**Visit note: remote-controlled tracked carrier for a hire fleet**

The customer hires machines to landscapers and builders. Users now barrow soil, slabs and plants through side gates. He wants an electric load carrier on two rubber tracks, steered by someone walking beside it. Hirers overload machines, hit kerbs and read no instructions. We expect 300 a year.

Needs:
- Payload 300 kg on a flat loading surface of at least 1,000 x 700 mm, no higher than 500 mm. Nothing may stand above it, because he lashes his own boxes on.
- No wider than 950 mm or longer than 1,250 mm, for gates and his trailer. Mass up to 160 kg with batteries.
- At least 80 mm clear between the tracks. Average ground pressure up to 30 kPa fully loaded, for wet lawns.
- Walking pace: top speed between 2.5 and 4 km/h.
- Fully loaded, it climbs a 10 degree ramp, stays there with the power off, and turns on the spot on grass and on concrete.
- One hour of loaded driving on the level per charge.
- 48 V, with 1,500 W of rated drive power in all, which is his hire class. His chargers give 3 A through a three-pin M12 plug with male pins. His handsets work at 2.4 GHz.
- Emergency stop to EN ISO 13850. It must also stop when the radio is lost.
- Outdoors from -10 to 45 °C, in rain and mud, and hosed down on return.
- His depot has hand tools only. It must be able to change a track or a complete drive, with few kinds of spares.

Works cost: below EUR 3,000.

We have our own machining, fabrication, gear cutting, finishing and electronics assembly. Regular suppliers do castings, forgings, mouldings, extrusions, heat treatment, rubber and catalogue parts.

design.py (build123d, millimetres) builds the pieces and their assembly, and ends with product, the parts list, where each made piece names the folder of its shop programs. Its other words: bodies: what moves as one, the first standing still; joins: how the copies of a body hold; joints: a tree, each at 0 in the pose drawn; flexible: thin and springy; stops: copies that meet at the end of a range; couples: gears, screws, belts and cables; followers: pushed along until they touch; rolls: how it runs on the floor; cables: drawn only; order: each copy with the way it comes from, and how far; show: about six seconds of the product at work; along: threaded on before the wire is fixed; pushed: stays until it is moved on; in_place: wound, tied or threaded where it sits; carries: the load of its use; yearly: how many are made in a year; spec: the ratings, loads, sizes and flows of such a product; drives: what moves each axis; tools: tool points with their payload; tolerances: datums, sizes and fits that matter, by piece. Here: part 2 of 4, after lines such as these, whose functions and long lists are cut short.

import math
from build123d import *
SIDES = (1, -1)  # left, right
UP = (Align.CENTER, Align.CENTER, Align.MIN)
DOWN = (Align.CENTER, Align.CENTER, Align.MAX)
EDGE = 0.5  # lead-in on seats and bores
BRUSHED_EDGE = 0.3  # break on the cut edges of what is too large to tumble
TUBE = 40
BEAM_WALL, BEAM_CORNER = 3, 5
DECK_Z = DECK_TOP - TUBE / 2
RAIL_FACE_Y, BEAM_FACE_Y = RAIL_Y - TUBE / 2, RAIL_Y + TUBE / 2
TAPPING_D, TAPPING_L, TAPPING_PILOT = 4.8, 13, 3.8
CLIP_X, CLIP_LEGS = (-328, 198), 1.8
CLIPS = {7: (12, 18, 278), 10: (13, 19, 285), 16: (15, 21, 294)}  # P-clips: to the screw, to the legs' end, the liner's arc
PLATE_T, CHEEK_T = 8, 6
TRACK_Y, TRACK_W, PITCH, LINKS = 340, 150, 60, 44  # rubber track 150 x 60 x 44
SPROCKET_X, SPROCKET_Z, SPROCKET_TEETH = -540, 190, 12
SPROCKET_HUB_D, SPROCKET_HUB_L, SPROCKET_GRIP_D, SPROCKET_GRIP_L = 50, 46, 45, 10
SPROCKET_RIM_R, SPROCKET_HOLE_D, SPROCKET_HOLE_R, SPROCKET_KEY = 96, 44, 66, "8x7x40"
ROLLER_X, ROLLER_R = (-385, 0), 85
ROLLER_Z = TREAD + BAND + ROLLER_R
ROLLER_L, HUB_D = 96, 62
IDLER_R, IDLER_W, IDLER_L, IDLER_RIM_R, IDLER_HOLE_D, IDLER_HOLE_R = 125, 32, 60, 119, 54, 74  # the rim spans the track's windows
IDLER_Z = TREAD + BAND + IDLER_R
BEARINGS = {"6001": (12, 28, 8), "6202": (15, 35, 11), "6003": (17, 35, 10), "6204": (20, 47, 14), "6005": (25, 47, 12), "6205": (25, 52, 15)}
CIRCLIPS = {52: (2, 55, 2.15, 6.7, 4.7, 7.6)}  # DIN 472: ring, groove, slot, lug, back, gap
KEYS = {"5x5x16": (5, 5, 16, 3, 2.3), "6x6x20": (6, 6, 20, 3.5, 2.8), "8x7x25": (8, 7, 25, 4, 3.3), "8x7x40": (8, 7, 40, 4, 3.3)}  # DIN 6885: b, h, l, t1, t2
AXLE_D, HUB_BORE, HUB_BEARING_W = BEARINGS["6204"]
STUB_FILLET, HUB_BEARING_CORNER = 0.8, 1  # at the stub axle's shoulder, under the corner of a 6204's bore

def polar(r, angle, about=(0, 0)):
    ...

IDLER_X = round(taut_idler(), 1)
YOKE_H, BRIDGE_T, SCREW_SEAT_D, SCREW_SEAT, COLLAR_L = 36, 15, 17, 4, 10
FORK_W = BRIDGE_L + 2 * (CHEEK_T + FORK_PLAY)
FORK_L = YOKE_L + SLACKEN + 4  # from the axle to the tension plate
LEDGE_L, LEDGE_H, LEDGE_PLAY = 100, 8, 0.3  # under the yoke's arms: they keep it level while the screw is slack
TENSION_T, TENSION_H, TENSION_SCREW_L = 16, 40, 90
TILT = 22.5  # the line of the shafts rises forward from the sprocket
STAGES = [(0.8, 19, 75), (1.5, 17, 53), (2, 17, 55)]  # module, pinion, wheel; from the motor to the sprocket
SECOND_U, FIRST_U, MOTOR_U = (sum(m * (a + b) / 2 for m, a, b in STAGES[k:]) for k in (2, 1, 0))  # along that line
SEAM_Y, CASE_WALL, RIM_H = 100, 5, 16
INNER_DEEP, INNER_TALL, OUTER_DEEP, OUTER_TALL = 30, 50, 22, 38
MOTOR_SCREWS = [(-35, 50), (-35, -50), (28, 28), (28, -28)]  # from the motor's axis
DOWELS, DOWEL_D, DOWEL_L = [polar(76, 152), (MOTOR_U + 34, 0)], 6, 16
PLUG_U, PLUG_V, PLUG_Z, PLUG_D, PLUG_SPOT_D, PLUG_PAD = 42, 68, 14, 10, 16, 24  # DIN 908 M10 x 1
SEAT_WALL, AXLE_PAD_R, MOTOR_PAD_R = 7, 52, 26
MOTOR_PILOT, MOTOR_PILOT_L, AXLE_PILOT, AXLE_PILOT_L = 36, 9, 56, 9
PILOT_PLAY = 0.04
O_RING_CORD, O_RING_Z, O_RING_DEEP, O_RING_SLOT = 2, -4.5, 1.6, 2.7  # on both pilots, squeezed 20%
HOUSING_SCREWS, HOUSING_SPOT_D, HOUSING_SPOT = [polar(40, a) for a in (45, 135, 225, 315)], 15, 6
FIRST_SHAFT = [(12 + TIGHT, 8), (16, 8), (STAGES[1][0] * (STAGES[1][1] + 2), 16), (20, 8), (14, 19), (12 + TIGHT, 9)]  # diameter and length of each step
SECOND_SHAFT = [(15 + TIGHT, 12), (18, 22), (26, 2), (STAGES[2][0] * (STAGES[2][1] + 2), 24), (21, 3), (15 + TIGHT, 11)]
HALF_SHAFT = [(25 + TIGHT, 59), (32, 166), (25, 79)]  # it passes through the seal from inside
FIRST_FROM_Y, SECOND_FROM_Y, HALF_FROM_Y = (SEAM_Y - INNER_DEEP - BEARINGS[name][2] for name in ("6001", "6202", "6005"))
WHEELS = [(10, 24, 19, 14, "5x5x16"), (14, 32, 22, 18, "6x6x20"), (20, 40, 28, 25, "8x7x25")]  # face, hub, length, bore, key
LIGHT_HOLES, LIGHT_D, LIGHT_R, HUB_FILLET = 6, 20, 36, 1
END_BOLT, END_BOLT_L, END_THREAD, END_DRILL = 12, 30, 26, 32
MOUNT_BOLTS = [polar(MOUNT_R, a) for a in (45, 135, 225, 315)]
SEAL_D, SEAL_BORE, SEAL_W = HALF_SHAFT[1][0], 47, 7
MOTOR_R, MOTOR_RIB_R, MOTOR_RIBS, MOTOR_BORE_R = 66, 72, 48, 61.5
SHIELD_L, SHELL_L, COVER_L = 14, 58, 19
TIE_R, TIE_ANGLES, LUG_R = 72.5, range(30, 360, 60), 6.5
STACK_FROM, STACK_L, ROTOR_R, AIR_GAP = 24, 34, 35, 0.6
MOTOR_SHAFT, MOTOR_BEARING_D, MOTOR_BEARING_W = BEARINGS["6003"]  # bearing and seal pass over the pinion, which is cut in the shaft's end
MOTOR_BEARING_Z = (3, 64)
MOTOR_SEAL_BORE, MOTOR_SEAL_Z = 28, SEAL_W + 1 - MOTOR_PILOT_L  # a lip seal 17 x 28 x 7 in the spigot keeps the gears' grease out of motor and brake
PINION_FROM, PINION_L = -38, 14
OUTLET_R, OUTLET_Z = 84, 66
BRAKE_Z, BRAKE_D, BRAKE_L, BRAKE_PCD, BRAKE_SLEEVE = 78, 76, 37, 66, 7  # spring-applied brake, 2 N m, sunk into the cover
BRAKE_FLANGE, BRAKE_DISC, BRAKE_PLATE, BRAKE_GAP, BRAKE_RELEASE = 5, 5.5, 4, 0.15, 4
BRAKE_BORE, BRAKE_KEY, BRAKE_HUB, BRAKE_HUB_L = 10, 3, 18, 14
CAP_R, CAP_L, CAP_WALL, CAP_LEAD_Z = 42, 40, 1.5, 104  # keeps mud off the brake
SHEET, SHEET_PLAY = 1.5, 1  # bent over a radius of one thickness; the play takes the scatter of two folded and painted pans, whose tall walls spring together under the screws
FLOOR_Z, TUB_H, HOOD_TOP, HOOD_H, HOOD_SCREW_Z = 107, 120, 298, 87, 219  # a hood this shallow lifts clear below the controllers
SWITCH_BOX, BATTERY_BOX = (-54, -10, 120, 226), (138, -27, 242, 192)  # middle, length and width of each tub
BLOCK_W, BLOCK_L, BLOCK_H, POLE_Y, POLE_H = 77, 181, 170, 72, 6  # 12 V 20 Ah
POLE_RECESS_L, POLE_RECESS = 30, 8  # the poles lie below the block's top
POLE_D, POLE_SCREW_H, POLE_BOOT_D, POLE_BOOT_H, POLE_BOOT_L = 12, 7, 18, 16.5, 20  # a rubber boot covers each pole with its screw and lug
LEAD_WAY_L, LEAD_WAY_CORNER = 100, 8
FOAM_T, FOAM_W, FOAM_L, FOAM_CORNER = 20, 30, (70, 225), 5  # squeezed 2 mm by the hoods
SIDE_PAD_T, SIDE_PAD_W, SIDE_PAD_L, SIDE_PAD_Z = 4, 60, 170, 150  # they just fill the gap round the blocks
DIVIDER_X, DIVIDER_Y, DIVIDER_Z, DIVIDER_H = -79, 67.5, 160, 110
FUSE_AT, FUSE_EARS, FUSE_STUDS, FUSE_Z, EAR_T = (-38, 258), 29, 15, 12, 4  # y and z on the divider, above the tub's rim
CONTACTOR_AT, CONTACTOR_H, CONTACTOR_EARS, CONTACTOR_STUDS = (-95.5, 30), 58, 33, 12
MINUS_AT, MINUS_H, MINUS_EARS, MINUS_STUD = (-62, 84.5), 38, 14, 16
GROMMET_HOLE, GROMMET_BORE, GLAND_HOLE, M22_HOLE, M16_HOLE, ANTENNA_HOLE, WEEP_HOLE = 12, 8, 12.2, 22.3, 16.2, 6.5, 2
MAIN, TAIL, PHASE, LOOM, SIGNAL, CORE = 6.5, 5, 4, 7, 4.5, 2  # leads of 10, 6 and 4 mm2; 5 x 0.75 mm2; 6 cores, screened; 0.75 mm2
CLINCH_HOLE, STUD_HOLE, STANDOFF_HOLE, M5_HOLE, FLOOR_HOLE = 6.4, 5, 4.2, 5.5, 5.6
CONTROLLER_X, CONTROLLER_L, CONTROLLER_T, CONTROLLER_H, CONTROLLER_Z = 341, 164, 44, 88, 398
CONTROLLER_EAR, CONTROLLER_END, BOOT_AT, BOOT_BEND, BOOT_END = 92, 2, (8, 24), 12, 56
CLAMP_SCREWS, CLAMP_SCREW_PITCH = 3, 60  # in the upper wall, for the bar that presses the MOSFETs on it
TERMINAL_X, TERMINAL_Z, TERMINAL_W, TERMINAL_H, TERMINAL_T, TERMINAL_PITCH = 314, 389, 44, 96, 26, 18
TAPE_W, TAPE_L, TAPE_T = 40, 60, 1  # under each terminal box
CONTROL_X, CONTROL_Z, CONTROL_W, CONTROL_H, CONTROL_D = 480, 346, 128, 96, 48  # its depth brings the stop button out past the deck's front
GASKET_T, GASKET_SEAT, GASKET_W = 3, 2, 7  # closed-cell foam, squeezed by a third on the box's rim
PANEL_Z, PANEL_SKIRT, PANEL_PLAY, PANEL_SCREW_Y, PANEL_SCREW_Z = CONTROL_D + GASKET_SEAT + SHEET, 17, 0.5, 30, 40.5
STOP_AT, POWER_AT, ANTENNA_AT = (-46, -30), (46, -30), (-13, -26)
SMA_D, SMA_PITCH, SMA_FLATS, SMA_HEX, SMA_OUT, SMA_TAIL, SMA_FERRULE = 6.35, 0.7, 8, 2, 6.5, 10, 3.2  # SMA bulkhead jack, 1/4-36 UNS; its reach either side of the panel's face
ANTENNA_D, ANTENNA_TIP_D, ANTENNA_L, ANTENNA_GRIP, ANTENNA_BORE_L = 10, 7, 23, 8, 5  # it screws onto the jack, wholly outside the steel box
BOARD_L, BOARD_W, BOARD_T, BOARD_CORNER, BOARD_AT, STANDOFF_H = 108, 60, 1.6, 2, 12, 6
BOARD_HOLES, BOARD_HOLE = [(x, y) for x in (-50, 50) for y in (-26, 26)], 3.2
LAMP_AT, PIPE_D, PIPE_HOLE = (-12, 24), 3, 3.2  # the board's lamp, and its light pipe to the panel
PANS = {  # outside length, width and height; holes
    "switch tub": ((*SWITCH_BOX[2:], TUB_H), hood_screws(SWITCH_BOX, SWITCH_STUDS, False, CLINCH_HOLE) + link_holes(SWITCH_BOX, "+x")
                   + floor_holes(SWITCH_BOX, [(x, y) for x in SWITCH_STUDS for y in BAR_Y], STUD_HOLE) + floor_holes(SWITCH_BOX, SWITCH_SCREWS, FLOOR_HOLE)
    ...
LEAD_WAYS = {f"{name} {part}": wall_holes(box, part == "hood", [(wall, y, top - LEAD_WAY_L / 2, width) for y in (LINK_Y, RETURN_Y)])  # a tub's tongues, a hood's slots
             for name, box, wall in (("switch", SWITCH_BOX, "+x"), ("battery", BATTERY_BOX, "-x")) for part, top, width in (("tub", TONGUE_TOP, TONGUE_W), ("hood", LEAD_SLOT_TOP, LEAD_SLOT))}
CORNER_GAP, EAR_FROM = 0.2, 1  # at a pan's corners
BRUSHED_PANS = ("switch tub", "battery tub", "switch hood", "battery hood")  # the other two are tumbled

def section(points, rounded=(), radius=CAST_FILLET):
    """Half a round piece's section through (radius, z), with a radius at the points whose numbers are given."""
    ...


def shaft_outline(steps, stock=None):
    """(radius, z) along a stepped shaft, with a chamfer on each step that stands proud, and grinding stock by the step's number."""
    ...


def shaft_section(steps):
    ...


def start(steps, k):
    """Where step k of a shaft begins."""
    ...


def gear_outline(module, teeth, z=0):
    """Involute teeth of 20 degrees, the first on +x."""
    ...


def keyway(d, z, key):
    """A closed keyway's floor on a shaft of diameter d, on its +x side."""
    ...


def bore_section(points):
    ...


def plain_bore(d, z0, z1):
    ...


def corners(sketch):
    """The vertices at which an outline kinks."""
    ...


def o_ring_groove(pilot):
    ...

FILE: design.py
def layshaft(steps, toothed, stage, keyed, key):
    """A pinion cut on its shaft, with a keyed seat for the wheel that drives it."""
    module, teeth, _ = STAGES[stage]
    z, (tip, face) = start(steps, toothed), steps[toothed]
    with BuildPart(mode=Mode.PRIVATE) as gaps:
        with Locations((0, 0, z)):
            Cylinder(tip, face, align=UP)
        extrude(gear_outline(module, teeth, z), amount=face, dir=(0, 0, 1), mode=Mode.SUBTRACT)
    with BuildPart() as shaft:
        revolve(shaft_section(steps), Axis.Z)
        add(gaps.part, mode=Mode.SUBTRACT)
        extrude(keyway(steps[keyed][0], start(steps, keyed) + steps[keyed][1] / 2, key), amount=KEYS[key][1], mode=Mode.SUBTRACT)
    return shaft.part


FIRST_CUTS, SECOND_CUTS = (2, 1, 4, WHEELS[0][4]), (3, 2, 1, WHEELS[1][4])  # toothed step, its stage, keyed step, key


def make_first_layshaft():
    return layshaft(FIRST_SHAFT, *FIRST_CUTS)


def make_second_layshaft():
    return layshaft(SECOND_SHAFT, *SECOND_CUTS)


HALF_KEYS = [(start(HALF_SHAFT, 1) - WHEELS[2][2] / 2, WHEELS[2][4]), (TRACK_Y - HALF_FROM_Y, SPROCKET_KEY)]


def make_half_shaft():
    with BuildPart() as shaft:
        revolve(shaft_section(HALF_SHAFT), Axis.Z)
        for z, key in HALF_KEYS:
            extrude(keyway(HALF_SHAFT[-1][0], z, key), amount=KEYS[key][1], mode=Mode.SUBTRACT)
        with Locations((0, 0, start(HALF_SHAFT, 3))):
            Cylinder(END_BOLT / 2, END_THREAD, align=DOWN, mode=Mode.SUBTRACT)
            Cylinder(5.1, END_DRILL, align=DOWN, mode=Mode.SUBTRACT)
    return shaft.part


def gear_wheel(stage):
    module, _, teeth = STAGES[stage]
    face, hub, length, bore, key = WHEELS[stage]
    with BuildPart() as wheel:
        extrude(gear_outline(module, teeth), amount=face, dir=(0, 0, 1))
        revolve(section([(0, 0), (hub / 2 + 2, 0), (hub / 2 + 2, face), (hub / 2, face), (hub / 2, length - EDGE), (hub / 2 - EDGE, length), (0, length)], (3,), HUB_FILLET), Axis.Z)
        revolve(bore_section(plain_bore(bore, 0, length)), Axis.Z, mode=Mode.SUBTRACT)
        Box(bore / 2 + KEYS[key][4], KEYS[key][0], length, align=(Align.MIN, Align.CENTER, Align.MIN), mode=Mode.SUBTRACT)
        if stage == 2:
            with PolarLocations(LIGHT_R, LIGHT_HOLES, start_angle=30):
                Hole(LIGHT_D / 2)
    return wheel.part


def make_first_wheel():
    return gear_wheel(0)


def make_second_wheel():
    return gear_wheel(1)


def make_output_wheel():
    return gear_wheel(2)


# ================================================================ folded boxes
def lead_way_mode(name):
    return Mode.SUBTRACT if "hood" in name else Mode.ADD


def pan(name):
    """A base on z = 0 with its walls folded up. Above the bends the walls reach out to close the corners."""
    (length, width, height), holes = PANS[name]
    bend = 2 * SHEET
    with BuildPart() as box:
        for plane, span, across in ((Plane.XZ, length, width), (Plane.YZ, width, length)):
            with BuildSketch(plane):
                RectangleRounded(span, 2 * height, bend, align=(Align.CENTER, Align.MIN))
                with Locations((0, SHEET)):
                    RectangleRounded(span - 2 * SHEET, 2 * height, SHEET, align=(Align.CENTER, Align.MIN), mode=Mode.SUBTRACT)
                Rectangle(span, height, align=(Align.CENTER, Align.MIN), mode=Mode.INTERSECT)
            extrude(amount=across / 2 - bend, both=True)
            with BuildSketch(plane):
                with Locations(*[(s * (span - SHEET) / 2, bend + EAR_FROM) for s in SIDES]):
                    Rectangle(SHEET, height - bend - EAR_FROM, align=(Align.CENTER, Align.MIN))
            extrude(amount=across / 2 - SHEET - CORNER_GAP, both=True)
        for wall, a, b, w in LEAD_WAYS.get(name, ()):
            with BuildSketch(Plane.YZ.offset((-1 if "-" in wall else 1) * (length - SHEET) / 2)):
                with Locations((a, b)):
                    RectangleRounded(w, LEAD_WAY_L, LEAD_WAY_CORNER)
            extrude(amount=SHEET / 2, both=True, mode=lead_way_mode(name))
        if name in BRUSHED_PANS:  # both sides of the walls' rims, ends, tongues and slots
            chamfer([edge for edge in box.edges() if edge.center().Z > 2 * bend and abs(edge.length - SHEET) > 1e-3], BRUSHED_EDGE)
        for wall, a, b, d in holes:
            way = -1 if "-" in wall else 1
            with Locations(Pos(a, b) if wall == "base" else Pos(way * length / 2, a, b) * Rot(0, 90, 0) if "x" in wall else Pos(a, way * width / 2, b) * Rot(90, 0, 0)):
                Cylinder(d / 2, 3 * SHEET, mode=Mode.SUBTRACT)
    return box.part


def make_switch_tub():
    return pan("switch tub")


def make_battery_tub():
    return pan("battery tub")


def make_switch_hood():
    return pan("switch hood")


def make_battery_hood():
    return pan("battery hood")


def make_control_box():
    return pan("control box")


def make_control_panel():
    return pan("control panel")


DIVIDER_LEGS = (DIVIDER_Y - SWITCH_BOX[1] + SWITCH_BOX[3] / 2 - SHEET, SWITCH_BOX[0] + SWITCH_BOX[2] / 2 - SHEET - DIVIDER_X)

DIVIDER_HOLES = [(FUSE_AT[0] + s * FUSE_EARS - DIVIDER_Y + DIVIDER_LEGS[0], FUSE_AT[1] - DIVIDER_Z) for s in SIDES]


def make_divider():
    """Keeps the first block off the switchgear, and carries the fuses."""
    long, short = DIVIDER_LEGS
    with BuildPart() as divider:
        with BuildSketch(Plane.XZ) as angle:
            Polygon((0, 0), (long, 0), (long, short), (long - SHEET, short), (long - SHEET, SHEET), (0, SHEET), align=None)
            fillet(angle.vertices().sort_by_distance((long, 0))[0], 2 * SHEET)
            fillet(ShapeList(corners(angle.sketch_local)).sort_by_distance((long, 0))[0], SHEET)
        extrude(amount=-DIVIDER_H)
        with Locations(*DIVIDER_HOLES):
            Hole(STUD_HOLE / 2)
    return divider.part


def foam_pad(length, width=FOAM_W, thick=FOAM_T):
    with BuildPart() as pad:
        with BuildSketch():
            RectangleRounded(length, width, FOAM_CORNER)
        extrude(amount=thick)
    return pad.part


def make_short_pad():
    return foam_pad(FOAM_L[0])


def make_long_pad():
    return foam_pad(FOAM_L[1])


def make_side_pad():
    return foam_pad(SIDE_PAD_L, SIDE_PAD_W, SIDE_PAD_T)


def make_panel_gasket():
    with BuildPart() as gasket:
        with BuildSketch():
            for out, mode in ((0, Mode.ADD), (-GASKET_W, Mode.SUBTRACT)):
                RectangleRounded(CONTROL_W + 2 * out, CONTROL_H + 2 * out, 2, mode=mode)
        extrude(amount=GASKET_T)
    return gasket.part


def make_interface_board():
    with BuildPart() as board:
        with BuildSketch():
            RectangleRounded(BOARD_L, BOARD_W, BOARD_CORNER)
            with Locations(*BOARD_HOLES):
                Circle(BOARD_HOLE / 2, mode=Mode.SUBTRACT)
        extrude(amount=BOARD_T)
    return board.part


# ================================================================ bought: fasteners, bearings, seals
HEXAGONS = {5: (8, 3.5, 4.7), 10: (16, 6.4, 8.4), 12: (18, 7.5, 10.8), 16: (24, 10, 14.8)}  # across flats, ISO 4017 head, ISO 4032 nut
WASHERS = {5: (5.3, 10, 1), 10: (10.5, 20, 2), 16: (17, 30, 3)}  # ISO 7089
CAP_HEADS = {6: (10, 5), 8: (13, 6)}  # ISO 4762: head, socket
PAN_HEADS = {3: (5.6, 2.4), 4.8: (9.1, 4), 5: (9.5, 3.7)}


def turned(points, rounded=(), radius=1):
    with BuildPart() as piece:
        revolve(section(points, rounded, radius), Axis.Z)
    return piece.part


def make_ring(bore, d, t):
    return turned([(bore / 2, 0), (d / 2, 0), (d / 2, t), (bore / 2, t)])


def hexagon(flats, height):
    r, c = flats / 2, flats / 16
    with BuildPart() as head:
        with BuildSketch():
            RegularPolygon(r, 6, major_radius=False)
        extrude(amount=height)
        revolve(section([(0, 0), (r - 0.05, 0), (1.2 * r, 1.3 * c), (1.2 * r, height - 1.3 * c), (r - 0.05, height), (0, height)]), Axis.Z, mode=Mode.INTERSECT)
    return head.part


def shank(d, length, point=0.6):
    return turned([(0, -length), (d / 2 - min(point, 0.4 * d), -length), (d / 2, point - length), (d / 2, 0), (0, 0)])


def socket(flats, z):
    with BuildSketch(Plane.XY.offset(z)) as sketch:
        RegularPolygon(flats / 2, 6, major_radius=False)
    return sketch.sketch


def make_bolt(d, length):
    with BuildPart() as bolt:
        add([hexagon(*HEXAGONS[d][:2]), shank(d, length)])
    return bolt.part


def make_cap_screw(d, length):
    head, flats = CAP_HEADS[d]
    with BuildPart() as screw:
        add([turned([(0, 0), (head / 2, 0), (head / 2, 0.9 * d), (0.45 * head, d), (0, d)]), shank(d, length)])
        extrude(socket(flats, d), amount=-0.55 * d, mode=Mode.SUBTRACT)
    return screw.part


def make_pan_screw(d, length):
    head, high = PAN_HEADS[d]
    with BuildPart() as screw:
        add([turned([(0, 0), (head / 2, 0), (head / 2, high), (0, high)], (2,), 0.55 * high), shank(d, length, 0.8 * d if d == TAPPING_D else 0.12 * d)])
        with Locations((0, 0, high)):
            for turn in (0, 90):
                Box(0.5 * head, 0.12 * head, high, rotation=(0, 0, turn), mode=Mode.SUBTRACT)
    return screw.part


def make_nut(d, collar=0):
    """With a collar it is a nylon-insert nut."""
    flats, _, high = HEXAGONS[d]
    with BuildPart() as nut:
        add(hexagon(flats, high))
        if collar:
            with Locations((0, 0, high)):
                Cone(0.47 * flats, 0.4 * flats, collar, align=UP)
        Hole(d / 2)
    return nut.part


def make_clinch_nut():
    return turned([(2.5, -0.9), (CLINCH_HOLE / 2, -0.9), (CLINCH_HOLE / 2, 0), (4.35, 0), (4.35, 2), (2.5, 2)])


def make_stud(length):
    return turned([(0, 0), (STUD_HOLE / 2, 0), (STUD_HOLE / 2, length - 0.6), (1.9, length), (0, length)])


def make_dowel():
    return turned([(0, 0), *shaft_outline([(DOWEL_D, DOWEL_L)]), (0, DOWEL_L)])


def make_oil_plug():
    with BuildPart() as plug:
        add([turned([(0, 0), (7, 0), (7, 2.5), (6.5, 3), (0, 3)]), shank(PLUG_D, 8)])
        extrude(socket(5, 3), amount=-5, mode=Mode.SUBTRACT)
    return plug.part


def make_breather():
    with BuildPart() as breather:
        add([hexagon(14, 6), turned([(0, 6), (4, 6), (4, 9), (6.5, 9), (6.5, 16), (0, 16)], (4,), 2), shank(PLUG_D, 8)])
        Cylinder(1.5, 16, mode=Mode.SUBTRACT)
        with Locations((0, 0, 7.5)):
            Cylinder(1, 10, rotation=(90, 0, 0), mode=Mode.SUBTRACT)
    return breather.part


def race(name):
    bore, outside, _ = BEARINGS[name]
    return bore + 0.32 * (outside - bore)


def raceway(name, r):
    """The groove in which the balls run."""
    width = BEARINGS[name][2]
    return [(r, 0.25 * width), (r - 0.1 * width, 0.4 * width), (r - 0.1 * width, 0.6 * width), (r, 0.75 * width)] if name == "6005" else []


def make_inner_ring(name):
    bore, _, width = BEARINGS[name]
    r = race(name) / 2
    return turned([(bore / 2, 0), (r, 0), *raceway(name, r), (r, width), (bore / 2, width)], (0, -1) if name == "6204" else (), HUB_BEARING_CORNER)


def make_outer_ring(name):
    """With the balls, and with the rubber seals of those that run outside the gearbox."""
    bore, outside, width = BEARINGS[name]
    r, lip, inside = outside / 2, (outside - 0.3 * (outside - bore)) / 2, race(name) / 2 + 0.05
    return turned([(inside, 0.3), (lip, 0.3), (lip, 0), (r, 0), (r, width), (lip, width), (lip, width - 0.3), (inside, width - 0.3), *raceway(name, inside)[::-1]])


def make_circlip(bore):
    thick, groove, _, lug, back, gap = CIRCLIPS[bore]
    r = groove / 2
    with BuildPart() as clip:
        with BuildSketch():
            Circle(r)
            with Locations((0, -0.2 * back)):
                Circle(r - 0.8 * back, mode=Mode.SUBTRACT)
            with Locations((0, lug / 2 - r)):
                Rectangle(gap + 11, lug + 1)
            Circle(r, mode=Mode.INTERSECT)
            Rectangle(gap, groove, align=(Align.CENTER, Align.MAX), mode=Mode.SUBTRACT)
            with Locations(*[(s * (gap / 2 + 2.5), lug - 2 - r) for s in SIDES]):
                Circle(1.25, mode=Mode.SUBTRACT)
        extrude(amount=thick)
    return clip.part


def make_key(name):
    width, height, length, *_ = KEYS[name]
    with BuildPart() as key:
        with BuildSketch():
            SlotOverall(length, width)
        extrude(amount=height)
        chamfer(key.edges().filter_by(Plane.XY), 0.3)
    return key.part


def make_shaft_seal(d=SEAL_D, bore=SEAL_BORE):
    """The lip faces +z."""
    r, room = d / 2, (bore - d) / 2
    case = [(0.93, 0), (1, 0.1), (1, 0.9), (0.93, 1), (0.76, 1), (0.72, 0.95), (0.72, 0.28)]
    lip = [(0.3, 0.28), (0.25, 0.42), (0.41, 0.62), (0.36, 0.88), (0.3, 0.95), (0.23, 0.95), (0, 0.72), (0.2, 0.28), (0.22, 0)]
    return turned([*((r + a * room, b * SEAL_W) for a, b in case), *((r + a * SEAL_W, b * SEAL_W) for a, b in lip)])


def make_o_ring(pilot):
    with BuildPart() as ring:
        Torus((pilot - O_RING_CORD) / 2, O_RING_CORD / 2)
    return ring.part


# cable gland M12 x 1.5
GLAND_D = 12  # entry thread, major diameter
GLAND_TL = 8  # length of the entry thread, from the hexagon
GLAND_RING = 1  # sealing ring under the hexagon, squeezed
GLAND_S = 15  # spanner size of body and dome nut
GLAND_H = 21  # height above the panel, tightened
GLAND_HEX = 5.0  # top of the body's hexagon above the panel
GLAND_NECK = 12.4  # neck inside the dome nut
GLAND_SEAL = 9.8  # outside of the seal
GLAND_CMAX = 7  # thickest cable
GLAND_NS = 18  # spanner size of the locknut
GLAND_NT = 5  # thickness of the locknut
GLAND_PANEL = 2  # panel between sealing ring and locknut, as drawn
GLAND_TAIL = GLAND_TL - GLAND_RING


def gland_helper(s, z, h):
    with BuildPart() as hexagon:
        with Locations((0, 0, z)):
            Cylinder(0.578 * s, h, align=(Align.CENTER, Align.CENTER, Align.MIN))
        chamfer(hexagon.faces().sort_by(Axis.Z)[-1].edges(), 0.05 * s)
        with BuildSketch(Plane.XY.offset(z)):
            RegularPolygon(s / 2, 6, major_radius=False)
        extrude(amount=h, mode=Mode.INTERSECT)
    return hexagon.part


def make_gland_body():
    r, top, end = GLAND_D / 2, 0.66 * GLAND_H, GLAND_RING - GLAND_TL
    with BuildPart() as body:
        add(gland_helper(GLAND_S, GLAND_RING, GLAND_HEX - GLAND_RING))
        with BuildSketch(Plane.XZ):  # entry thread below, neck for the dome nut above
            Polygon((0, end), (r - 0.7, end), (r, end + 0.7), (r, GLAND_RING + 0.5), (GLAND_NECK / 2, GLAND_RING + 0.5), (GLAND_NECK / 2, top), (0, top), align=None)
        revolve(axis=Axis.Z)
        with BuildSketch(Plane.XZ):  # cable bore, and the pocket of the seal
            Polygon((0, -GLAND_TL - 1), (GLAND_CMAX / 2 + 0.4, -GLAND_TL - 1), (GLAND_CMAX / 2 + 0.4, GLAND_HEX), (GLAND_SEAL / 2, GLAND_HEX), (GLAND_SEAL / 2, top + 1), (0, top + 1), align=None)
        revolve(axis=Axis.Z, mode=Mode.SUBTRACT)
    return body.part


def make_gland_seal():
    with BuildPart() as seal:
        with BuildSketch(Plane.XZ):
            Polygon((GLAND_CMAX / 2, GLAND_HEX), (GLAND_SEAL / 2 - 0.05, GLAND_HEX), (GLAND_SEAL / 2 - 0.05, 0.7 * GLAND_H), (GLAND_CMAX / 2 + 0.6, 0.93 * GLAND_H), (GLAND_CMAX / 2, 0.93 * GLAND_H), align=None)
        revolve(axis=Axis.Z)
        with BuildSketch():  # the sealing ring under the hexagon
            Circle(GLAND_S / 2)
            Circle(GLAND_D / 2 + 0.1, mode=Mode.SUBTRACT)
        extrude(amount=GLAND_RING)
    return seal.part


def make_gland_dome_nut():
    low, mouth = GLAND_HEX + 1, GLAND_CMAX / 2 + 0.7
    with BuildPart() as nut:
        add(gland_helper(GLAND_S, low, 0.64 * GLAND_H - low))
        with BuildSketch(Plane.XZ):  # the rounded dome
            with BuildLine():
                Polyline((0, low), (0.48 * GLAND_S, low), (0.48 * GLAND_S, 0.7 * GLAND_H))
                RadiusArc((0.48 * GLAND_S, 0.7 * GLAND_H), (mouth + 0.5, GLAND_H), -0.42 * GLAND_S)
                Polyline((mouth + 0.5, GLAND_H), (0, GLAND_H), (0, low))
            make_face()
        revolve(axis=Axis.Z)
        with BuildSketch(Plane.XZ):  # thread, then the cone that squeezes the seal
            Polygon((0, low - 1), (GLAND_NECK / 2 + 0.05, low - 1), (GLAND_NECK / 2 + 0.05, 0.67 * GLAND_H), (GLAND_SEAL / 2, 0.7 * GLAND_H + 0.1), (mouth, 0.93 * GLAND_H), (mouth, GLAND_H + 1), (0, GLAND_H + 1), align=None)
        revolve(axis=Axis.Z, mode=Mode.SUBTRACT)
    return nut.part


def make_gland_locknut():
    with BuildPart() as nut:
        add(gland_helper(GLAND_NS, GLAND_PANEL, GLAND_NT), rotation=(180, 0, 0))
        Cylinder(GLAND_D / 2 + 0.05, 4 * GLAND_H, mode=Mode.SUBTRACT)
    return nut.part


def make_grommet():
    """The sheet lies from z = 0 up. The skin is pierced for the lead, and closes round it."""
    bore, neck, lip, skin = GROMMET_BORE / 2, GROMMET_HOLE / 2, GROMMET_HOLE / 2 + 2, 0.8
    return turned([(MAIN / 2, -2), (lip, -2), (lip, 0), (neck, 0), (neck, SHEET), (lip, SHEET), (lip, SHEET + 2), (bore, SHEET + 2), (bore, skin - 2), (MAIN / 2, skin - 2)], (1, 2, 5, 6), 0.8)


def make_tube_plug():
    with BuildPart() as plug:
        for inset, z, high, mode in ((0, 0, 4, Mode.ADD), (BEAM_WALL + 1, -13, 13, Mode.ADD), *((BEAM_WALL, -3 * k, 1, Mode.ADD) for k in range(1, 5)), (BEAM_WALL + 2.6, -13, 13, Mode.SUBTRACT)):
            with BuildSketch(Plane.XY.offset(z)):
                RectangleRounded(TUBE - 2 * inset, TUBE - 2 * inset, max(BEAM_CORNER - inset, 0.5))
            extrude(amount=high, mode=mode)
        fillet(plug.faces().sort_by(Axis.Z)[-1].edges(), 1.5)
    return plug.part


def make_clip_band(d):
    """The loop's axis lies along y."""
    screw, end, _ = CLIPS[d]
    band, bend, r = 0.8, 1.9, d / 2 + 1.9
    middle, upper = r + band / 2, CLIP_LEGS - band / 2
    fall = math.degrees(math.asin((middle - upper - bend) / (r + bend)))
    foot = polar(r + bend, fall)[0]
    with BuildPart() as clip:
        with BuildLine(Plane.XZ) as path:
            Line((end, band / 2), (0, band / 2))
            CenterArc((0, middle), r, -90, -270 - fall)
            CenterArc((foot, upper + bend), bend, 180 - fall, 90 + fall)
            Line((foot, upper), (end, upper))
        with BuildSketch(Plane((end, 0, band / 2), x_dir=(0, 1, 0), z_dir=(-1, 0, 0))):
            Rectangle(12, band)
        sweep(path=path.line)
        with Locations((screw, 0)):
            Hole(2.65)
        fillet(clip.edges().filter_by(Axis.Z).group_by(Axis.X)[-1], 4.8)
    return clip.part


def make_clip_liner(d):
    with BuildPart() as liner:
        with BuildSketch(Plane.YZ) as channel:
            with Locations((0, 0.75)):
                Rectangle(14.4, 3.1)
            with Locations((0, 0.4)):
                Rectangle(12.1, 0.9, mode=Mode.SUBTRACT)
            with Locations((0, -0.5)):
                Rectangle(8, 1.2, mode=Mode.SUBTRACT)
        revolve(channel.sketch, axis=Axis((0, 0, d / 2 + 2.3), (0, 1, 0)), revolution_arc=CLIPS[d][2])
        split(bisect_by=Plane.XY)
    return liner.part


# ================================================================ bought: the motor, with its mounting face on z = 0
COVER_Z, MOTOR_L = SHIELD_L + SHELL_L, SHIELD_L + SHELL_L + COVER_L
BRAKE_HUB_Z, BRAKE_PLATE_Z = BRAKE_Z + BRAKE_FLANGE, BRAKE_Z + BRAKE_FLANGE + BRAKE_DISC


def motor_lugs(z, high):
    with BuildPart() as lugs:
        with BuildSketch(Plane.XY.offset(z)):
            for angle in TIE_ANGLES:
                SlotCenterPoint(polar((TIE_R + MOTOR_R) / 2, angle), polar(TIE_R, angle), 2 * LUG_R)
        extrude(amount=high)
    return lugs.part


def tie_holes():
    return [polar(TIE_R, angle) for angle in TIE_ANGLES]


def make_motor_shield():
    pilot, seat, seal = (MOTOR_PILOT - PILOT_PLAY) / 2, MOTOR_BEARING_D / 2, MOTOR_SEAL_BORE / 2
    with BuildPart() as shield:
        add(turned([(seal + EDGE, -MOTOR_PILOT_L), (pilot - EDGE, -MOTOR_PILOT_L), (pilot, EDGE - MOTOR_PILOT_L), *o_ring_groove(MOTOR_PILOT), (pilot, 0), (MOTOR_PAD_R, 0), (MOTOR_PAD_R + 4, 8),
                    (MOTOR_R - 13, 8), (MOTOR_R - 8, 0), (MOTOR_R, 0), (MOTOR_R + 1, SHIELD_L), (MOTOR_BORE_R - 3, SHIELD_L), (MOTOR_BORE_R - 5, 12), (seat + 5, 12), (seat + 5, SHIELD_L), (seat, SHIELD_L),
                    (seat, MOTOR_BEARING_Z[0]), (14, MOTOR_BEARING_Z[0]), (10, 1), (10, MOTOR_SEAL_Z), (seal, MOTOR_SEAL_Z), (seal, 2 * EDGE - MOTOR_PILOT_L)], (10, 11, 12), 2))
        add(motor_lugs(SHIELD_L - 8, 8))
        with Locations(*MOTOR_SCREWS):
            Cylinder(6.5, SHIELD_L, align=UP)
            Hole(3)
        with Locations(*tie_holes()):
            Hole(2.6)
    return shield.part


def make_motor_shell():
    with BuildPart() as shell:
        with BuildSketch(Plane.XY.offset(SHIELD_L)):
            Circle(MOTOR_R)
            with Locations(*[Rot(0, 0, a) * Pos(MOTOR_R, 0) for k in range(MOTOR_RIBS) if (a := k * 360 / MOTOR_RIBS) not in TIE_ANGLES]):
                Polygon((-1, -2.4), (MOTOR_RIB_R - MOTOR_R, -1.3), (MOTOR_RIB_R - MOTOR_R, 1.3), (-1, 2.4), align=None)
            Circle(MOTOR_BORE_R, mode=Mode.SUBTRACT)
        extrude(amount=SHELL_L)
    return shell.part


def make_motor_cover():
    seat, (_, z) = MOTOR_BEARING_D / 2, MOTOR_BEARING_Z
    floor, bore, well = z + MOTOR_BEARING_W, BRAKE_BORE / 2 + 1, CAP_R + 4
    with BuildPart() as cover:
        add(turned([(bore, floor + 1.5), (14, floor + 1.5), (14, floor), (seat, floor), (seat, z), (seat + 5, z), (seat + 5, floor), (well, floor), (well, MOTOR_L - 4), (MOTOR_BORE_R - 2, MOTOR_L - 4),
                    (MOTOR_BORE_R, COVER_Z), (MOTOR_R + 1, COVER_Z), (MOTOR_R - 1, MOTOR_L), (CAP_R, MOTOR_L), (CAP_R, BRAKE_Z), (bore, BRAKE_Z)], (12,), 4))
        add(motor_lugs(COVER_Z, 8))
        with BuildSketch(Plane.XY.offset(COVER_Z)):  # the leads come out here
            SlotCenterPoint(((OUTLET_R + MOTOR_R + 6) / 2, 0), (OUTLET_R, 0), 18)
        extrude(amount=12)
        with Locations((OUTLET_R, 0, OUTLET_Z)):
            Cone(6.5, 8, COVER_Z - OUTLET_Z, align=UP)
        with Locations(*tie_holes()):
            Hole(2.6)
    return cover.part


def make_motor_tie_bolt():
    low, high = SHIELD_L - 8, COVER_Z + 8
    return turned([(0, low - 4), (4, low - 4), (4, low), (2.5, low), (2.5, high), (4, high), (4, high + 4), (0, high + 4)], (1, 6))


def make_motor_stator():
    bore = ROTOR_R + AIR_GAP
    with BuildPart() as stator:
        with BuildSketch(Plane.XY.offset(STACK_FROM)):
            Circle(MOTOR_BORE_R)
            with PolarLocations(0, 12):
                Polygon((0, -1.2), (bore + 2, -1.2), (bore + 3, -5.5), (MOTOR_BORE_R - 8, -9.5), (MOTOR_BORE_R - 8, 9.5), (bore + 3, 5.5), (bore + 2, 1.2), (0, 1.2), align=None, mode=Mode.SUBTRACT)
            Circle(bore, mode=Mode.SUBTRACT)
        extrude(amount=STACK_L)
    return stator.part


def make_motor_winding():
    inside, outside = ROTOR_R + 4, MOTOR_BORE_R - 8.5
    with BuildPart() as winding:
        add(turned([(inside, STACK_FROM - 8), (outside, STACK_FROM - 8), (outside, STACK_FROM + STACK_L + 8), (inside, STACK_FROM + STACK_L + 8)], range(4), 4))
        add(make_motor_stator(), mode=Mode.SUBTRACT)
    return winding.part


def make_motor_rotor():
    (front, rear), width, r = MOTOR_BEARING_Z, MOTOR_BEARING_W, MOTOR_SHAFT / 2
    with BuildPart() as rotor:
        add(turned([(0, PINION_FROM + PINION_L), (r, PINION_FROM + PINION_L), (r, front + width), (r + 2, front + width), (r + 2, STACK_FROM), (ROTOR_R, STACK_FROM), (ROTOR_R, STACK_FROM + STACK_L),
                    (r + 2, STACK_FROM + STACK_L), (r + 2, rear), (r, rear), (r, rear + width), (BRAKE_BORE / 2, rear + width), (BRAKE_BORE / 2, BRAKE_HUB_Z + BRAKE_HUB_L), (0, BRAKE_HUB_Z + BRAKE_HUB_L)]))
        add(brake_key())
        extrude(gear_outline(*STAGES[0][:2], PINION_FROM), amount=PINION_L, dir=(0, 0, 1))
        with Locations((0, 0, STACK_FROM)), PolarLocations(ROTOR_R - 6, 8):  # the magnets' slots
            Box(3, 18, STACK_L, align=UP, mode=Mode.SUBTRACT)
    return rotor.part


def make_hall_board():
    with BuildPart() as board:
        with BuildSketch(Plane.XY.offset(STACK_FROM + STACK_L + 8)):
            SlotArc(CenterArc((0, 0), ROTOR_R + 9, -40, 80), 14)
        extrude(amount=BOARD_T)
        with Locations((0, 0, STACK_FROM + STACK_L + 8)), PolarLocations(ROTOR_R + 2.5, 3, -30, 90):
            Box(1.5, 4, 7, align=DOWN)
    return board.part


def brake_key():
    with BuildPart() as key:
        with Locations((BRAKE_BORE / 2, 0, BRAKE_HUB_Z)):
            Box(BRAKE_KEY, BRAKE_KEY, BRAKE_HUB_L, align=UP)
    return key.part


def make_brake_body():
    """The flange that the disc rubs on, three sleeves, and the coil with its springs. For towing, two screws put through its back draw the plate off the disc."""
    coil = BRAKE_PLATE_Z + BRAKE_PLATE + BRAKE_GAP
    with BuildPart() as body:
        for z, high in ((BRAKE_Z, BRAKE_FLANGE), (coil, BRAKE_Z + BRAKE_L - coil)):
            with Locations((0, 0, z)):
                Cylinder(BRAKE_D / 2, high, align=UP)
        with Locations((0, 0, BRAKE_Z)), PolarLocations(BRAKE_PCD / 2, 3, 90):
            Cylinder(BRAKE_SLEEVE / 2, BRAKE_L, align=UP)
        with Locations((0, 0, BRAKE_Z)):
            Hole(BRAKE_HUB / 2 + 0.5)
        with Locations((0, 0, coil)), PolarLocations(BRAKE_PCD / 2, 2):
            Cylinder(BRAKE_RELEASE / 2 + 0.25, BRAKE_L, align=UP, mode=Mode.SUBTRACT)
    return body.part


def make_brake_plate():
    """Without current the springs press it on the disc, as it stands here."""
    with BuildPart() as plate:
        with BuildSketch(Plane.XY.offset(BRAKE_PLATE_Z)):
            Circle(BRAKE_D / 2 - 0.5)
            Circle(BRAKE_HUB / 2 + 0.5, mode=Mode.SUBTRACT)
            with PolarLocations(BRAKE_PCD / 2, 3, 90):
                Circle(BRAKE_SLEEVE / 2 + 0.2, mode=Mode.SUBTRACT)
            with PolarLocations(BRAKE_PCD / 2, 2):
                Circle(BRAKE_RELEASE / 2, mode=Mode.SUBTRACT)
        extrude(amount=BRAKE_PLATE)
    return plate.part

def make_brake_disc():
    with BuildPart() as disc:
        with Locations((0, 0, BRAKE_HUB_Z)):
            Cylinder((BRAKE_PCD - BRAKE_SLEEVE) / 2 - 1, BRAKE_DISC, align=UP)
            Cylinder(BRAKE_HUB / 2, BRAKE_HUB_L, align=UP)
            Hole(BRAKE_BORE / 2)
        add(brake_key(), mode=Mode.SUBTRACT)
    return disc.part


def make_brake_cap():
    inside, top = CAP_R - CAP_WALL, BRAKE_Z + CAP_L
    with BuildPart() as cap:
        add(turned([(0, top - CAP_WALL), (inside, top - CAP_WALL), (inside, BRAKE_Z), (CAP_R, BRAKE_Z), (CAP_R, top), (0, top)], (4,), 3))
        with Locations(Pos(inside, 0, CAP_LEAD_Z) * Rot(0, 90, 0)):  # the coil's lead comes out here
            Cylinder(4, 6, align=UP)
            Cylinder(1.5, 12, mode=Mode.SUBTRACT)
    return cap.part


# ================================================================ bought: electrics
STOP_TABS, POWER_TABS = (4.4, 6.65), 4  # where the buttons' solder tabs stand


def block(length, width, height, corner, z=0):
    with BuildPart() as piece:
        with BuildSketch(Plane.XY.offset(z)):
            RectangleRounded(length, width, corner)
        extrude(amount=height)
    return piece.part


def make_battery():
    """Plus is at +y."""
    with BuildPart() as battery:
        add(block(BLOCK_W, BLOCK_L, BLOCK_H, 4))
        with Locations(*[(0, s * BLOCK_L / 2, BLOCK_H) for s in SIDES]):
            Box(BLOCK_W, 2 * POLE_RECESS_L, POLE_RECESS, align=DOWN, mode=Mode.SUBTRACT)
        with Locations(*[(0, s * POLE_Y, BLOCK_H - POLE_RECESS) for s in SIDES]):
            Cylinder(POLE_D / 2, POLE_H, align=UP)
            Cylinder(4.5, POLE_H + POLE_SCREW_H, align=UP)
    return battery.part


def make_pole_boot():
    """It grips the pole; the lead leaves along +x."""
    r, grip = POLE_BOOT_D / 2, POLE_D / 2 - 0.1
    lead = Pos(0, 0, POLE_H + MAIN / 2) * Rot(0, 90, 0)
    with BuildPart() as boot:
        add(turned([(0, 0), (r, 0), (r, POLE_BOOT_H), (0, POLE_BOOT_H)], (2,), 3))
        with Locations(lead):
            Cylinder(MAIN / 2 + 1.5, POLE_BOOT_L, align=UP)
            Cylinder(MAIN / 2, POLE_BOOT_L, align=UP, mode=Mode.SUBTRACT)
        revolve(section([(0, 0), (grip, 0), (grip, POLE_H - 1), (r - 1.5, POLE_H - 1), (r - 1.5, POLE_BOOT_H - 2), (0, POLE_BOOT_H - 2)]), Axis.Z, mode=Mode.SUBTRACT)
    return boot.part


def make_fuse_holder():
    with BuildPart() as holder:
        add([block(20, 2 * FUSE_EARS + 12, EAR_T, 4), block(24, 2 * FUSE_EARS - 12, FUSE_Z, 3)])
        with Locations((0, 0, FUSE_Z)):
            Box(14, 18, 8, mode=Mode.SUBTRACT)
        with GridLocations(1, 2 * FUSE_STUDS, 1, 2):
            Cylinder(2.5, FUSE_Z + 11, align=UP)
        with GridLocations(1, 2 * FUSE_EARS, 1, 2):
            Hole(2.65)
    return holder.part


def make_fuse_cover():
    """Clips over the holder's sides."""
    with BuildPart() as cover:
        add(block(27, 2 * FUSE_EARS - 12, FUSE_Z + 14 - EAR_T, 1, EAR_T))
        Box(24, 2 * FUSE_EARS, FUSE_Z + 12.5, align=UP, mode=Mode.SUBTRACT)
    return cover.part


def make_fuse():
    with BuildPart() as fuse:
        add([block(12, 41, 1, 2), block(12, 16, 8, 1, -3.5)])
        with GridLocations(1, 2 * FUSE_STUDS, 1, 2):
            Hole(2.65)
    return fuse.part


def make_contactor():
    with BuildPart() as contactor:
        add([block(2 * CONTACTOR_EARS + 10, 20, EAR_T, 4), block(2 * CONTACTOR_EARS - 14, 26, CONTACTOR_H, 5)])
        with GridLocations(2 * CONTACTOR_STUDS, 1, 2, 1):
            Cylinder(3, CONTACTOR_H + 12, align=UP)
        with Locations((CONTACTOR_EARS - 7, 0, 22)), GridLocations(1, 10, 1, 2):  # the coil's tabs
            Box(10, 0.8, 6.3)
        with GridLocations(2 * CONTACTOR_EARS, 1, 2, 1):
            Hole(2.65)
    return contactor.part


def make_minus_post():
    with BuildPart() as post:
        with BuildSketch():
            SlotCenterToCenter(2 * MINUS_EARS, 12)
        extrude(amount=EAR_T)
        Cylinder(5.5, MINUS_H, align=UP)
        Cylinder(3, MINUS_H + MINUS_STUD, align=UP)
        with GridLocations(2 * MINUS_EARS, 1, 2, 1):
            Hole(2.65)
    return post.part


def make_stop_collar():
    """The panel's front is z = 0, as for all that is set in a panel."""
    return turned([(0, -9.5), (8, -9.5), (8, 0), (10, 0), (10, 5), (6.7, 5), (6.7, 0), (0, 0)], (4,), 1.2)


def make_stop_head():
    with BuildPart() as head:
        add(turned([(0, 4.2), (6.55, 4.2), (6.55, 13), (15, 13), (15, 27), (0, 27)], (3,), 1.5))
        fillet(head.faces().sort_by(Axis.Z)[-1].edges(), 7)
    return head.part


def make_stop_nut():
    """As sold, it is drawn for a 2 mm panel."""
    with BuildPart() as nut:
        add(turned([(8, -6), (10, -6), (10, -2), (8, -2)]))
        with PolarLocations(10, 12):
            Hole(1)
    return nut.part


def make_stop_contacts():
    with BuildPart() as contacts:
        add(block(20, 20, 6, 2, -15.5))
        with Locations((0, 0, -15.5)), GridLocations(2 * STOP_TABS[0], 1, 2, 1):
            Box(8.5, 17.8, 12.5, align=DOWN)
        with Locations((0, 0, -28)), GridLocations(2 * STOP_TABS[0], 2 * STOP_TABS[1], 2, 2):
            Box(2.8, 0.5, 6, align=DOWN)
    return contacts.part


def make_power_body():
    with BuildPart() as body:
        add(turned([(0, -26), (7, -26), (7, -15), (8, -15), (8, 0), (9, 0), (9, 1.2), (8.2, 2), (6.1, 2), (6.1, -3.1), (0, -3.1)]))
        with Locations((0, 0, -26)), GridLocations(POWER_TABS, 1, 3, 1):
            Box(0.5, 2.8, 7, align=DOWN)
    return body.part


def make_power_button():
    return turned([(0, -0.5), (6, -0.5), (6, 2.3), (0, 2.3)], (2,), 0.25)


def make_power_nut():
    """As sold, it is drawn for a 2 mm panel."""
    with BuildPart() as nut:
        extrude(socket(18, -2), amount=-3)
        Hole(8.04)
    return nut.part


def make_isolator_collar():
    return turned([(0, -7), (11, -7), (11, 0), (15, 0), (15, 7.5), (13.5, 9), (9.65, 9), (9.65, 7), (11, 7), (11, 2), (0, 2)])


def make_isolator_knob():
    with BuildPart() as knob:
        add([turned([(0, 2), (10.8, 2), (10.8, 6.9), (9.5, 6.9), (9.5, 10), (18, 10), (18, 14), (0, 14)]), block(10, 44, 16, 4, 10)])
    return knob.part


def make_isolator_body():
    """Screws on the barrel behind the wall. Its studs point to -x and +y."""
    with BuildPart() as body:
        add(block(40, 40, 21, 5, -SHEET - 21))
        for turn in ((0, -90, 0), (-90, 0, 0)):
            with Locations(Pos(0, 0, -14) * Rot(*turn)):
                Cylinder(3, 28, align=UP)
        Cylinder(11, 8, align=DOWN, mode=Mode.SUBTRACT)
    return body.part


# charge socket M12, with female contacts
SOCKET_SPOTS = [(-1.945, 1.945), (-1.945, -1.945), (1.945, -1.945)]  # contacts' places, x and y
SOCKET_PIND = 1  # pin diameter of the plug
SOCKET_KEYS = [90]  # keyways round the insert, only indicated
SOCKET_RIBS = []  # ribs round the insert in place of keyways (B), only indicated
SOCKET_KEYW = 0.9  # width of keyway or rib, only indicated
SOCKET_MATE = 12  # inner thread, which takes the screw of a cable plug with pins, pitch 1 mm
SOCKET_CORE = 8.4  # insert diameter
SOCKET_DEEP = 9  # depth of the room for the plug
SOCKET_THREAD = 16  # thread in the panel
SOCKET_FACE = 4  # front end above the seat
SOCKET_TAIL = 15  # housing behind the seat
SOCKET_CUP = 4  # length of the solder ends
SOCKET_L = 23  # length overall
SOCKET_FLANGE = 20  # flange diameter
SOCKET_FZ = 0  # where the flange begins
SOCKET_FT = 4  # flange thickness
SOCKET_NUT = 19  # nut across flats
SOCKET_NZ = -5  # where the nut begins
SOCKET_NUTT = 3  # nut thickness


def make_socket_shell():
    with BuildPart() as shell:
        with Locations((0, 0, -SOCKET_TAIL)):
            Cylinder(SOCKET_THREAD / 2, SOCKET_TAIL + SOCKET_FACE, align=(Align.CENTER, Align.CENTER, Align.MIN))
        with Locations((0, 0, SOCKET_FZ)):
            Cylinder(SOCKET_FLANGE / 2, SOCKET_FT, align=(Align.CENTER, Align.CENTER, Align.MIN))
        chamfer(shell.faces().sort_by(Axis.Z)[-1].edges(), 0.4)
        Cylinder(SOCKET_MATE / 2, 3 * SOCKET_L, mode=Mode.SUBTRACT)
    return shell.part


def make_socket_insert():
    with BuildPart() as insert:
        with Locations((0, 0, -SOCKET_TAIL)):
            Cylinder(SOCKET_MATE / 2 - 0.03, SOCKET_TAIL + SOCKET_FACE - SOCKET_DEEP, align=(Align.CENTER, Align.CENTER, Align.MIN))
            Cylinder(SOCKET_CORE / 2, SOCKET_TAIL + SOCKET_FACE - 0.5, align=(Align.CENTER, Align.CENTER, Align.MIN))
        for turn in SOCKET_KEYS:  # keyways of the coding
            with Locations(Location((0, 0, SOCKET_FACE), (0, 0, turn)) * Location((SOCKET_CORE / 2, 0, 0))):
                Box(0.7, SOCKET_KEYW, 2 * SOCKET_DEEP, mode=Mode.SUBTRACT)
        for turn in SOCKET_RIBS:  # coding B has a rib instead, so that no A plug enters
            with Locations(Location((0, 0, SOCKET_FACE - 0.5 - SOCKET_DEEP / 2), (0, 0, turn)) * Location((SOCKET_CORE / 2, 0, 0))):
                Box(1.2, SOCKET_KEYW, SOCKET_DEEP)
        with Locations(*SOCKET_SPOTS):
            Cylinder(SOCKET_PIND / 2 + 0.23, 3 * SOCKET_L, mode=Mode.SUBTRACT)
    return insert.part


def make_socket_contacts():
    with BuildPart() as contacts:
        with BuildSketch(Plane.XY.offset(-SOCKET_TAIL - SOCKET_CUP)):
            with Locations(*SOCKET_SPOTS):
                Circle(SOCKET_PIND / 2 + 0.2)
        extrude(amount=SOCKET_L - 0.8)
        for z, depth in ((SOCKET_FACE - 0.8, -SOCKET_DEEP), (-SOCKET_TAIL - SOCKET_CUP, SOCKET_CUP - 0.8)):  # for the plug's pins, and for the solder
            with BuildSketch(Plane.XY.offset(z)):
                with Locations(*SOCKET_SPOTS):
                    Circle(SOCKET_PIND / 2 + 0.02)
            extrude(amount=depth, mode=Mode.SUBTRACT)
    return contacts.part


def make_socket_nut():
    with BuildPart() as nut:
        with BuildSketch(Plane.XY.offset(SOCKET_NZ)):
            RegularPolygon(SOCKET_NUT / 2, 6, major_radius=False)
            Circle(SOCKET_THREAD / 2 + 0.04, mode=Mode.SUBTRACT)
        extrude(amount=SOCKET_NUTT)
    return nut.part


def make_charge_cap():
    return turned([(4.4, -3), (6, -3), (6, 4), (7.5, 4), (7.5, 12), (0, 12), (0, 4), (4.4, 4)], (4,), 1)


def make_sma_bulkhead():
    """The panel's outer face is z = 0. The hexagon and its seal bear on the inner face, and the receiver's coaxial lead is crimped in the ferrule."""
    with BuildPart() as jack:
        extrude(socket(SMA_FLATS, -SHEET), amount=-SMA_HEX)
        revolve(section([(0, -SMA_TAIL), (SMA_FERRULE / 2, -SMA_TAIL), (SMA_FERRULE / 2, -SHEET), (SMA_D / 2, -SHEET), (SMA_D / 2, SMA_OUT - EDGE), (SMA_D / 2 - EDGE, SMA_OUT), (0, SMA_OUT)]), Axis.Z)
    return jack.part


def make_antenna_nut():
    with BuildPart() as nut:
        extrude(socket(SMA_FLATS, 0), amount=SMA_HEX)
        Hole(SMA_D / 2)
    return nut.part


def make_antenna():
    r, tip = ANTENNA_D / 2, ANTENNA_TIP_D / 2
    return turned([(0, ANTENNA_BORE_L), (SMA_D / 2, ANTENNA_BORE_L), (SMA_D / 2, 0), (r, 0), (r, ANTENNA_GRIP), (r - 1, ANTENNA_GRIP + 2), (tip, ANTENNA_L), (0, ANTENNA_L)], (6,), 3)


def make_light_pipe():
    """It ends just over the lamp."""
    r, length = PIPE_D / 2, PANEL_Z - STANDOFF_H - BOARD_T - 3
    return turned([(0, -length), (r, -length), (r, 0), (r + 1.5, 0), (r + 1.5, 1.5), (0, 1.5)], (4,), 1)


def controller_section(inset, z):
    with BuildSketch(Plane.YZ.offset(z)) as sketch:
        with Locations((0, (CONTROLLER_T - 2) / 2)):
            RectangleRounded(CONTROLLER_H - 2 * inset, CONTROLLER_T - 2 - 2 * inset, 7 - inset)
    return sketch.sketch


def make_controller_case():
    """Its back lies on z = 0, and y is up."""
    with BuildPart() as case:
        extrude(controller_section(0, 0), amount=CONTROLLER_L / 2, both=True)
        with Locations((0, 0, CONTROLLER_T - 3)), GridLocations(1, 10, 1, 8):
            Box(CONTROLLER_L, 4, 3, align=UP)
        with Locations(*[(0, s * CONTROLLER_H / 2, z) for s in SIDES for z in (12, 30)]):
            Box(CONTROLLER_L, 1.6, 2, mode=Mode.SUBTRACT)
        extrude(controller_section(2, 0), amount=CONTROLLER_L / 2, both=True, mode=Mode.SUBTRACT)
        with Locations(Pos(0, CONTROLLER_H / 2, CONTROLLER_T / 2 - 1) * Rot(-90, 0, 0)), GridLocations(CLAMP_SCREW_PITCH, 1, CLAMP_SCREWS, 1):
            add(make_pan_screw(3, 2))
    return case.part


def make_controller_end(way):
    with BuildPart() as end:
        extrude(controller_section(0, way * CONTROLLER_L / 2), amount=way * CONTROLLER_END)
        with BuildSketch():
            with Locations((way * (CONTROLLER_EAR - 1.5), DECK_Z - CONTROLLER_Z - 2)):
                Rectangle(17, 16)
            with Locations((way * CONTROLLER_EAR, DECK_Z - CONTROLLER_Z)):
                Circle(2.65, mode=Mode.SUBTRACT)
        extrude(amount=CONTROLLER_END)
        with Locations(*[(way * (CONTROLLER_L / 2 + CONTROLLER_END), s * (CONTROLLER_H / 2 - 6), z) for s in SIDES for z in (12, CONTROLLER_T - 9)]):
            Cylinder(2.5, 3, rotation=(0, 90, 0))
    return end.part


def make_controller_board():
    """Twelve MOSFETs stand along the upper wall, and four capacitors lie beside them."""
    with BuildPart() as board:
        add(block(CONTROLLER_L - 4, CONTROLLER_H - 4, BOARD_T, 1, 7))
        with Locations((0, CONTROLLER_H / 2 - 4.3, 8)), GridLocations(12, 1, 12, 1):
            Box(10, 4.6, 20, align=UP)
        with Locations((0, 14, 8)), GridLocations(32, 1, 4, 1):
            Cylinder(6.5, 25, align=UP)
        with Locations((-30, -18, 8)):
            Box(10, 10, 2, align=UP)
    return board.part


def make_controller_boot():
    x, (y, z) = CONTROLLER_L / 2 + CONTROLLER_END, BOOT_AT
    with BuildPart() as boot:
        with BuildLine() as path:
            FilletPolyline((x, y, z), (x + BOOT_BEND + 2, y, z), (x + BOOT_BEND + 2, y, BOOT_END), radius=BOOT_BEND)
        with BuildSketch(Plane.YZ.offset(x)):
            with Locations(BOOT_AT):
                Circle(9)
        sweep(path=path.line)
    return boot.part


def make_terminal_tape():
    return block(TAPE_W, TAPE_L, TAPE_T, 2, -TAPE_T)


def make_terminal_base():
    with BuildPart() as base:
        add(block(TERMINAL_W, TERMINAL_H, 5, 2))
        with GridLocations(1, TERMINAL_PITCH, 1, 6):
            Box(TERMINAL_W - 4, 2, TERMINAL_T - 2, align=UP)
        with GridLocations(1, TERMINAL_PITCH, 1, 5):
            Cylinder(3, TERMINAL_T - 4, align=UP)
            Cylinder(5.5, 7, align=UP)
    return base.part


def make_terminal_lid():
    with BuildPart() as lid:
        add(block(TERMINAL_W, TERMINAL_H, 2, 2, TERMINAL_T - 2))
        with Locations((0, 0, TERMINAL_T - 2)), GridLocations(1, TERMINAL_H - 2, 1, 2):
            Box(TERMINAL_W - 4, 2, 8, align=DOWN)
    return lid.part


def make_potted_unit(length, height, width):
    return block(length, width, height, 2)


def make_signal_plug():
    with BuildPart() as plug:
        add([block(16, 9, 20, 1.5, -18), block(13, 7, 16, 1, 2)])
        with Locations((0, 4.5, 0)):
            Box(5, 3, 14)
    return plug.part


# ================================================================ places
FLIP = Rot(180, 0, 0)
X, Y, Z = Vector(1, 0, 0), Vector(0, 1, 0), Vector(0, 0, 1)


def place(origin, x_dir, z_dir):
    return Plane(origin, x_dir=x_dir, z_dir=z_dir).location


def across(s, x, y, z, tilt=0):
    """On side s, with z pointing outward."""
    run, rise = polar(1, tilt)
    return place((x, s * y, z), (run, 0, rise), s * Y)


def upright(s, x, y, z, thick):
    """A plate that stands fore and aft, from y outward."""
    return place((x, s * (y + thick / 2) + thick / 2, z), X, -Y)


def gear(s, u, y, v=0):
    return across(s, SPROCKET_X, 0, SPROCKET_Z, TILT) * Pos(u, v, y)


def on_rail(s, x, z):
    """On a rail's inner face, with x up and z inward."""
    return place((x, s * RAIL_FACE_Y, z), Z, -s * Y)


def controller(s):
    return place((CONTROLLER_X, s * RAIL_FACE_Y, CONTROLLER_Z), s * X, -s * Y)


def terminal(s):
    return place((TERMINAL_X, s * (RAIL_FACE_Y - CONTROLLER_T - TAPE_T), TERMINAL_Z), s * X, -s * Y)


def wall_places(d):
    """The holes of one size in the pans: on the outer face, with z pointing out."""
    found = []
    for name, ((length, width, _), holes) in PANS.items():
        for wall, a, b, size in holes:
            way = -1 if "-" in wall else 1
            if size == d:
                on_wall = place((way * length / 2, a, b), Z, way * X) if "x" in wall else place((a, way * width / 2, b), Z, way * Y)
                found.append(PAN_AT[name] * (place((a, b, 0), X, -Z) if wall == "base" else on_wall))
    return found


HUBS = [*((x, ROLLER_Z, ROLLER_L) for x in ROLLER_X), (IDLER_X, IDLER_Z, IDLER_L)]
HUB_SEATS = [across(s, x, TRACK_Y + y, z) for s in SIDES for x, z, length in HUBS for y in (-length / 2, length / 2 - HUB_BEARING_W)]
STUB_ENDS = [across(s, x, TRACK_Y + ROLLER_L / 2, ROLLER_Z) for s in SIDES for x in ROLLER_X]
FORK_FACES = [across(s, IDLER_X, TRACK_Y, IDLER_Z) * turn * Pos(0, 0, FORK_W / 2 + CHEEK_T) for s in SIDES for turn in (FLIP, Location())]
OUTER_SEAT_Y, NOSE_SEAT_Y = SEAM_Y + OUTER_DEEP, HALF_FROM_Y + start(HALF_SHAFT, 2)
GEAR_SEATS = {"6001": [(FIRST_U, FIRST_FROM_Y), (FIRST_U, OUTER_SEAT_Y)], "6202": [(SECOND_U, SECOND_FROM_Y), (SECOND_U, OUTER_SEAT_Y)], "6005": [(0, HALF_FROM_Y)], "6205": [(0, NOSE_SEAT_Y)]}
FIRST_WHEEL_Y, SECOND_WHEEL_Y, OUTPUT_WHEEL_Y = FIRST_FROM_Y + start(FIRST_SHAFT, 4), SECOND_FROM_Y + start(SECOND_SHAFT, 2), HALF_FROM_Y + start(HALF_SHAFT, 1)
SPROCKET_END_Y, TENSION_X = TRACK_Y + SPROCKET_HUB_L / 2, IDLER_X - FORK_L - TENSION_T
OUTRIGGER_X = TENSION_X + TUBE / 2  # flush with the tension plate's back, so that a spanner swings round the jam nut
LEDGE_X, LEDGE_Z = OUTRIGGER_X + (TUBE + LEDGE_L) / 2, IDLER_Z - (YOKE_H + LEDGE_H) / 2 - LEDGE_PLAY
BREATHERS, DRAINS = ([gear(s, PLUG_U, SEAM_Y - PLUG_Z) * place((0, s * way * PLUG_V, 0), X, s * way * Y) for s in SIDES] for way in (-1, 1))
HOUSING_SEATS = [gear(s, u, OUTER_SEAT_Y + HOUSING_SPOT, v) * FLIP for s in SIDES for u, v in HOUSING_SCREWS]
MOUNTS = [across(s, SPROCKET_X + x, BEAM_FACE_Y + PLATE_T, SPROCKET_Z + z) for s in SIDES for x, z in MOUNT_BOLTS]
CLIP_SIZES = {(s, x): 16 if (s, x) == (1, CLIP_X[1]) else 10 for s in SIDES for x in CLIP_X}
PAN_AT = {"switch tub": Pos(*SWITCH_BOX[:2], FLOOR_Z), "battery tub": Pos(*BATTERY_BOX[:2], FLOOR_Z), "switch hood": Pos(*SWITCH_BOX[:2], HOOD_TOP) * FLIP,
          "battery hood": Pos(*BATTERY_BOX[:2], HOOD_TOP) * FLIP, "control box": place((CONTROL_X, 0, CONTROL_Z), Y, X)}
PAN_AT["control panel"] = PAN_AT["control box"] * Pos(0, 0, PANEL_Z) * FLIP
CONTROL = PAN_AT["control box"]
CLINCH_HOLES, COVER_HOLES, GROMMET_HOLES, GLAND_HOLES = (wall_places(d) for d in (CLINCH_HOLE, M5_HOLE, GROMMET_HOLE, GLAND_HOLE))
STOP, POWER, ANTENNA = (CONTROL * Pos(*at, PANEL_Z) for at in (STOP_AT, POWER_AT, ANTENNA_AT))
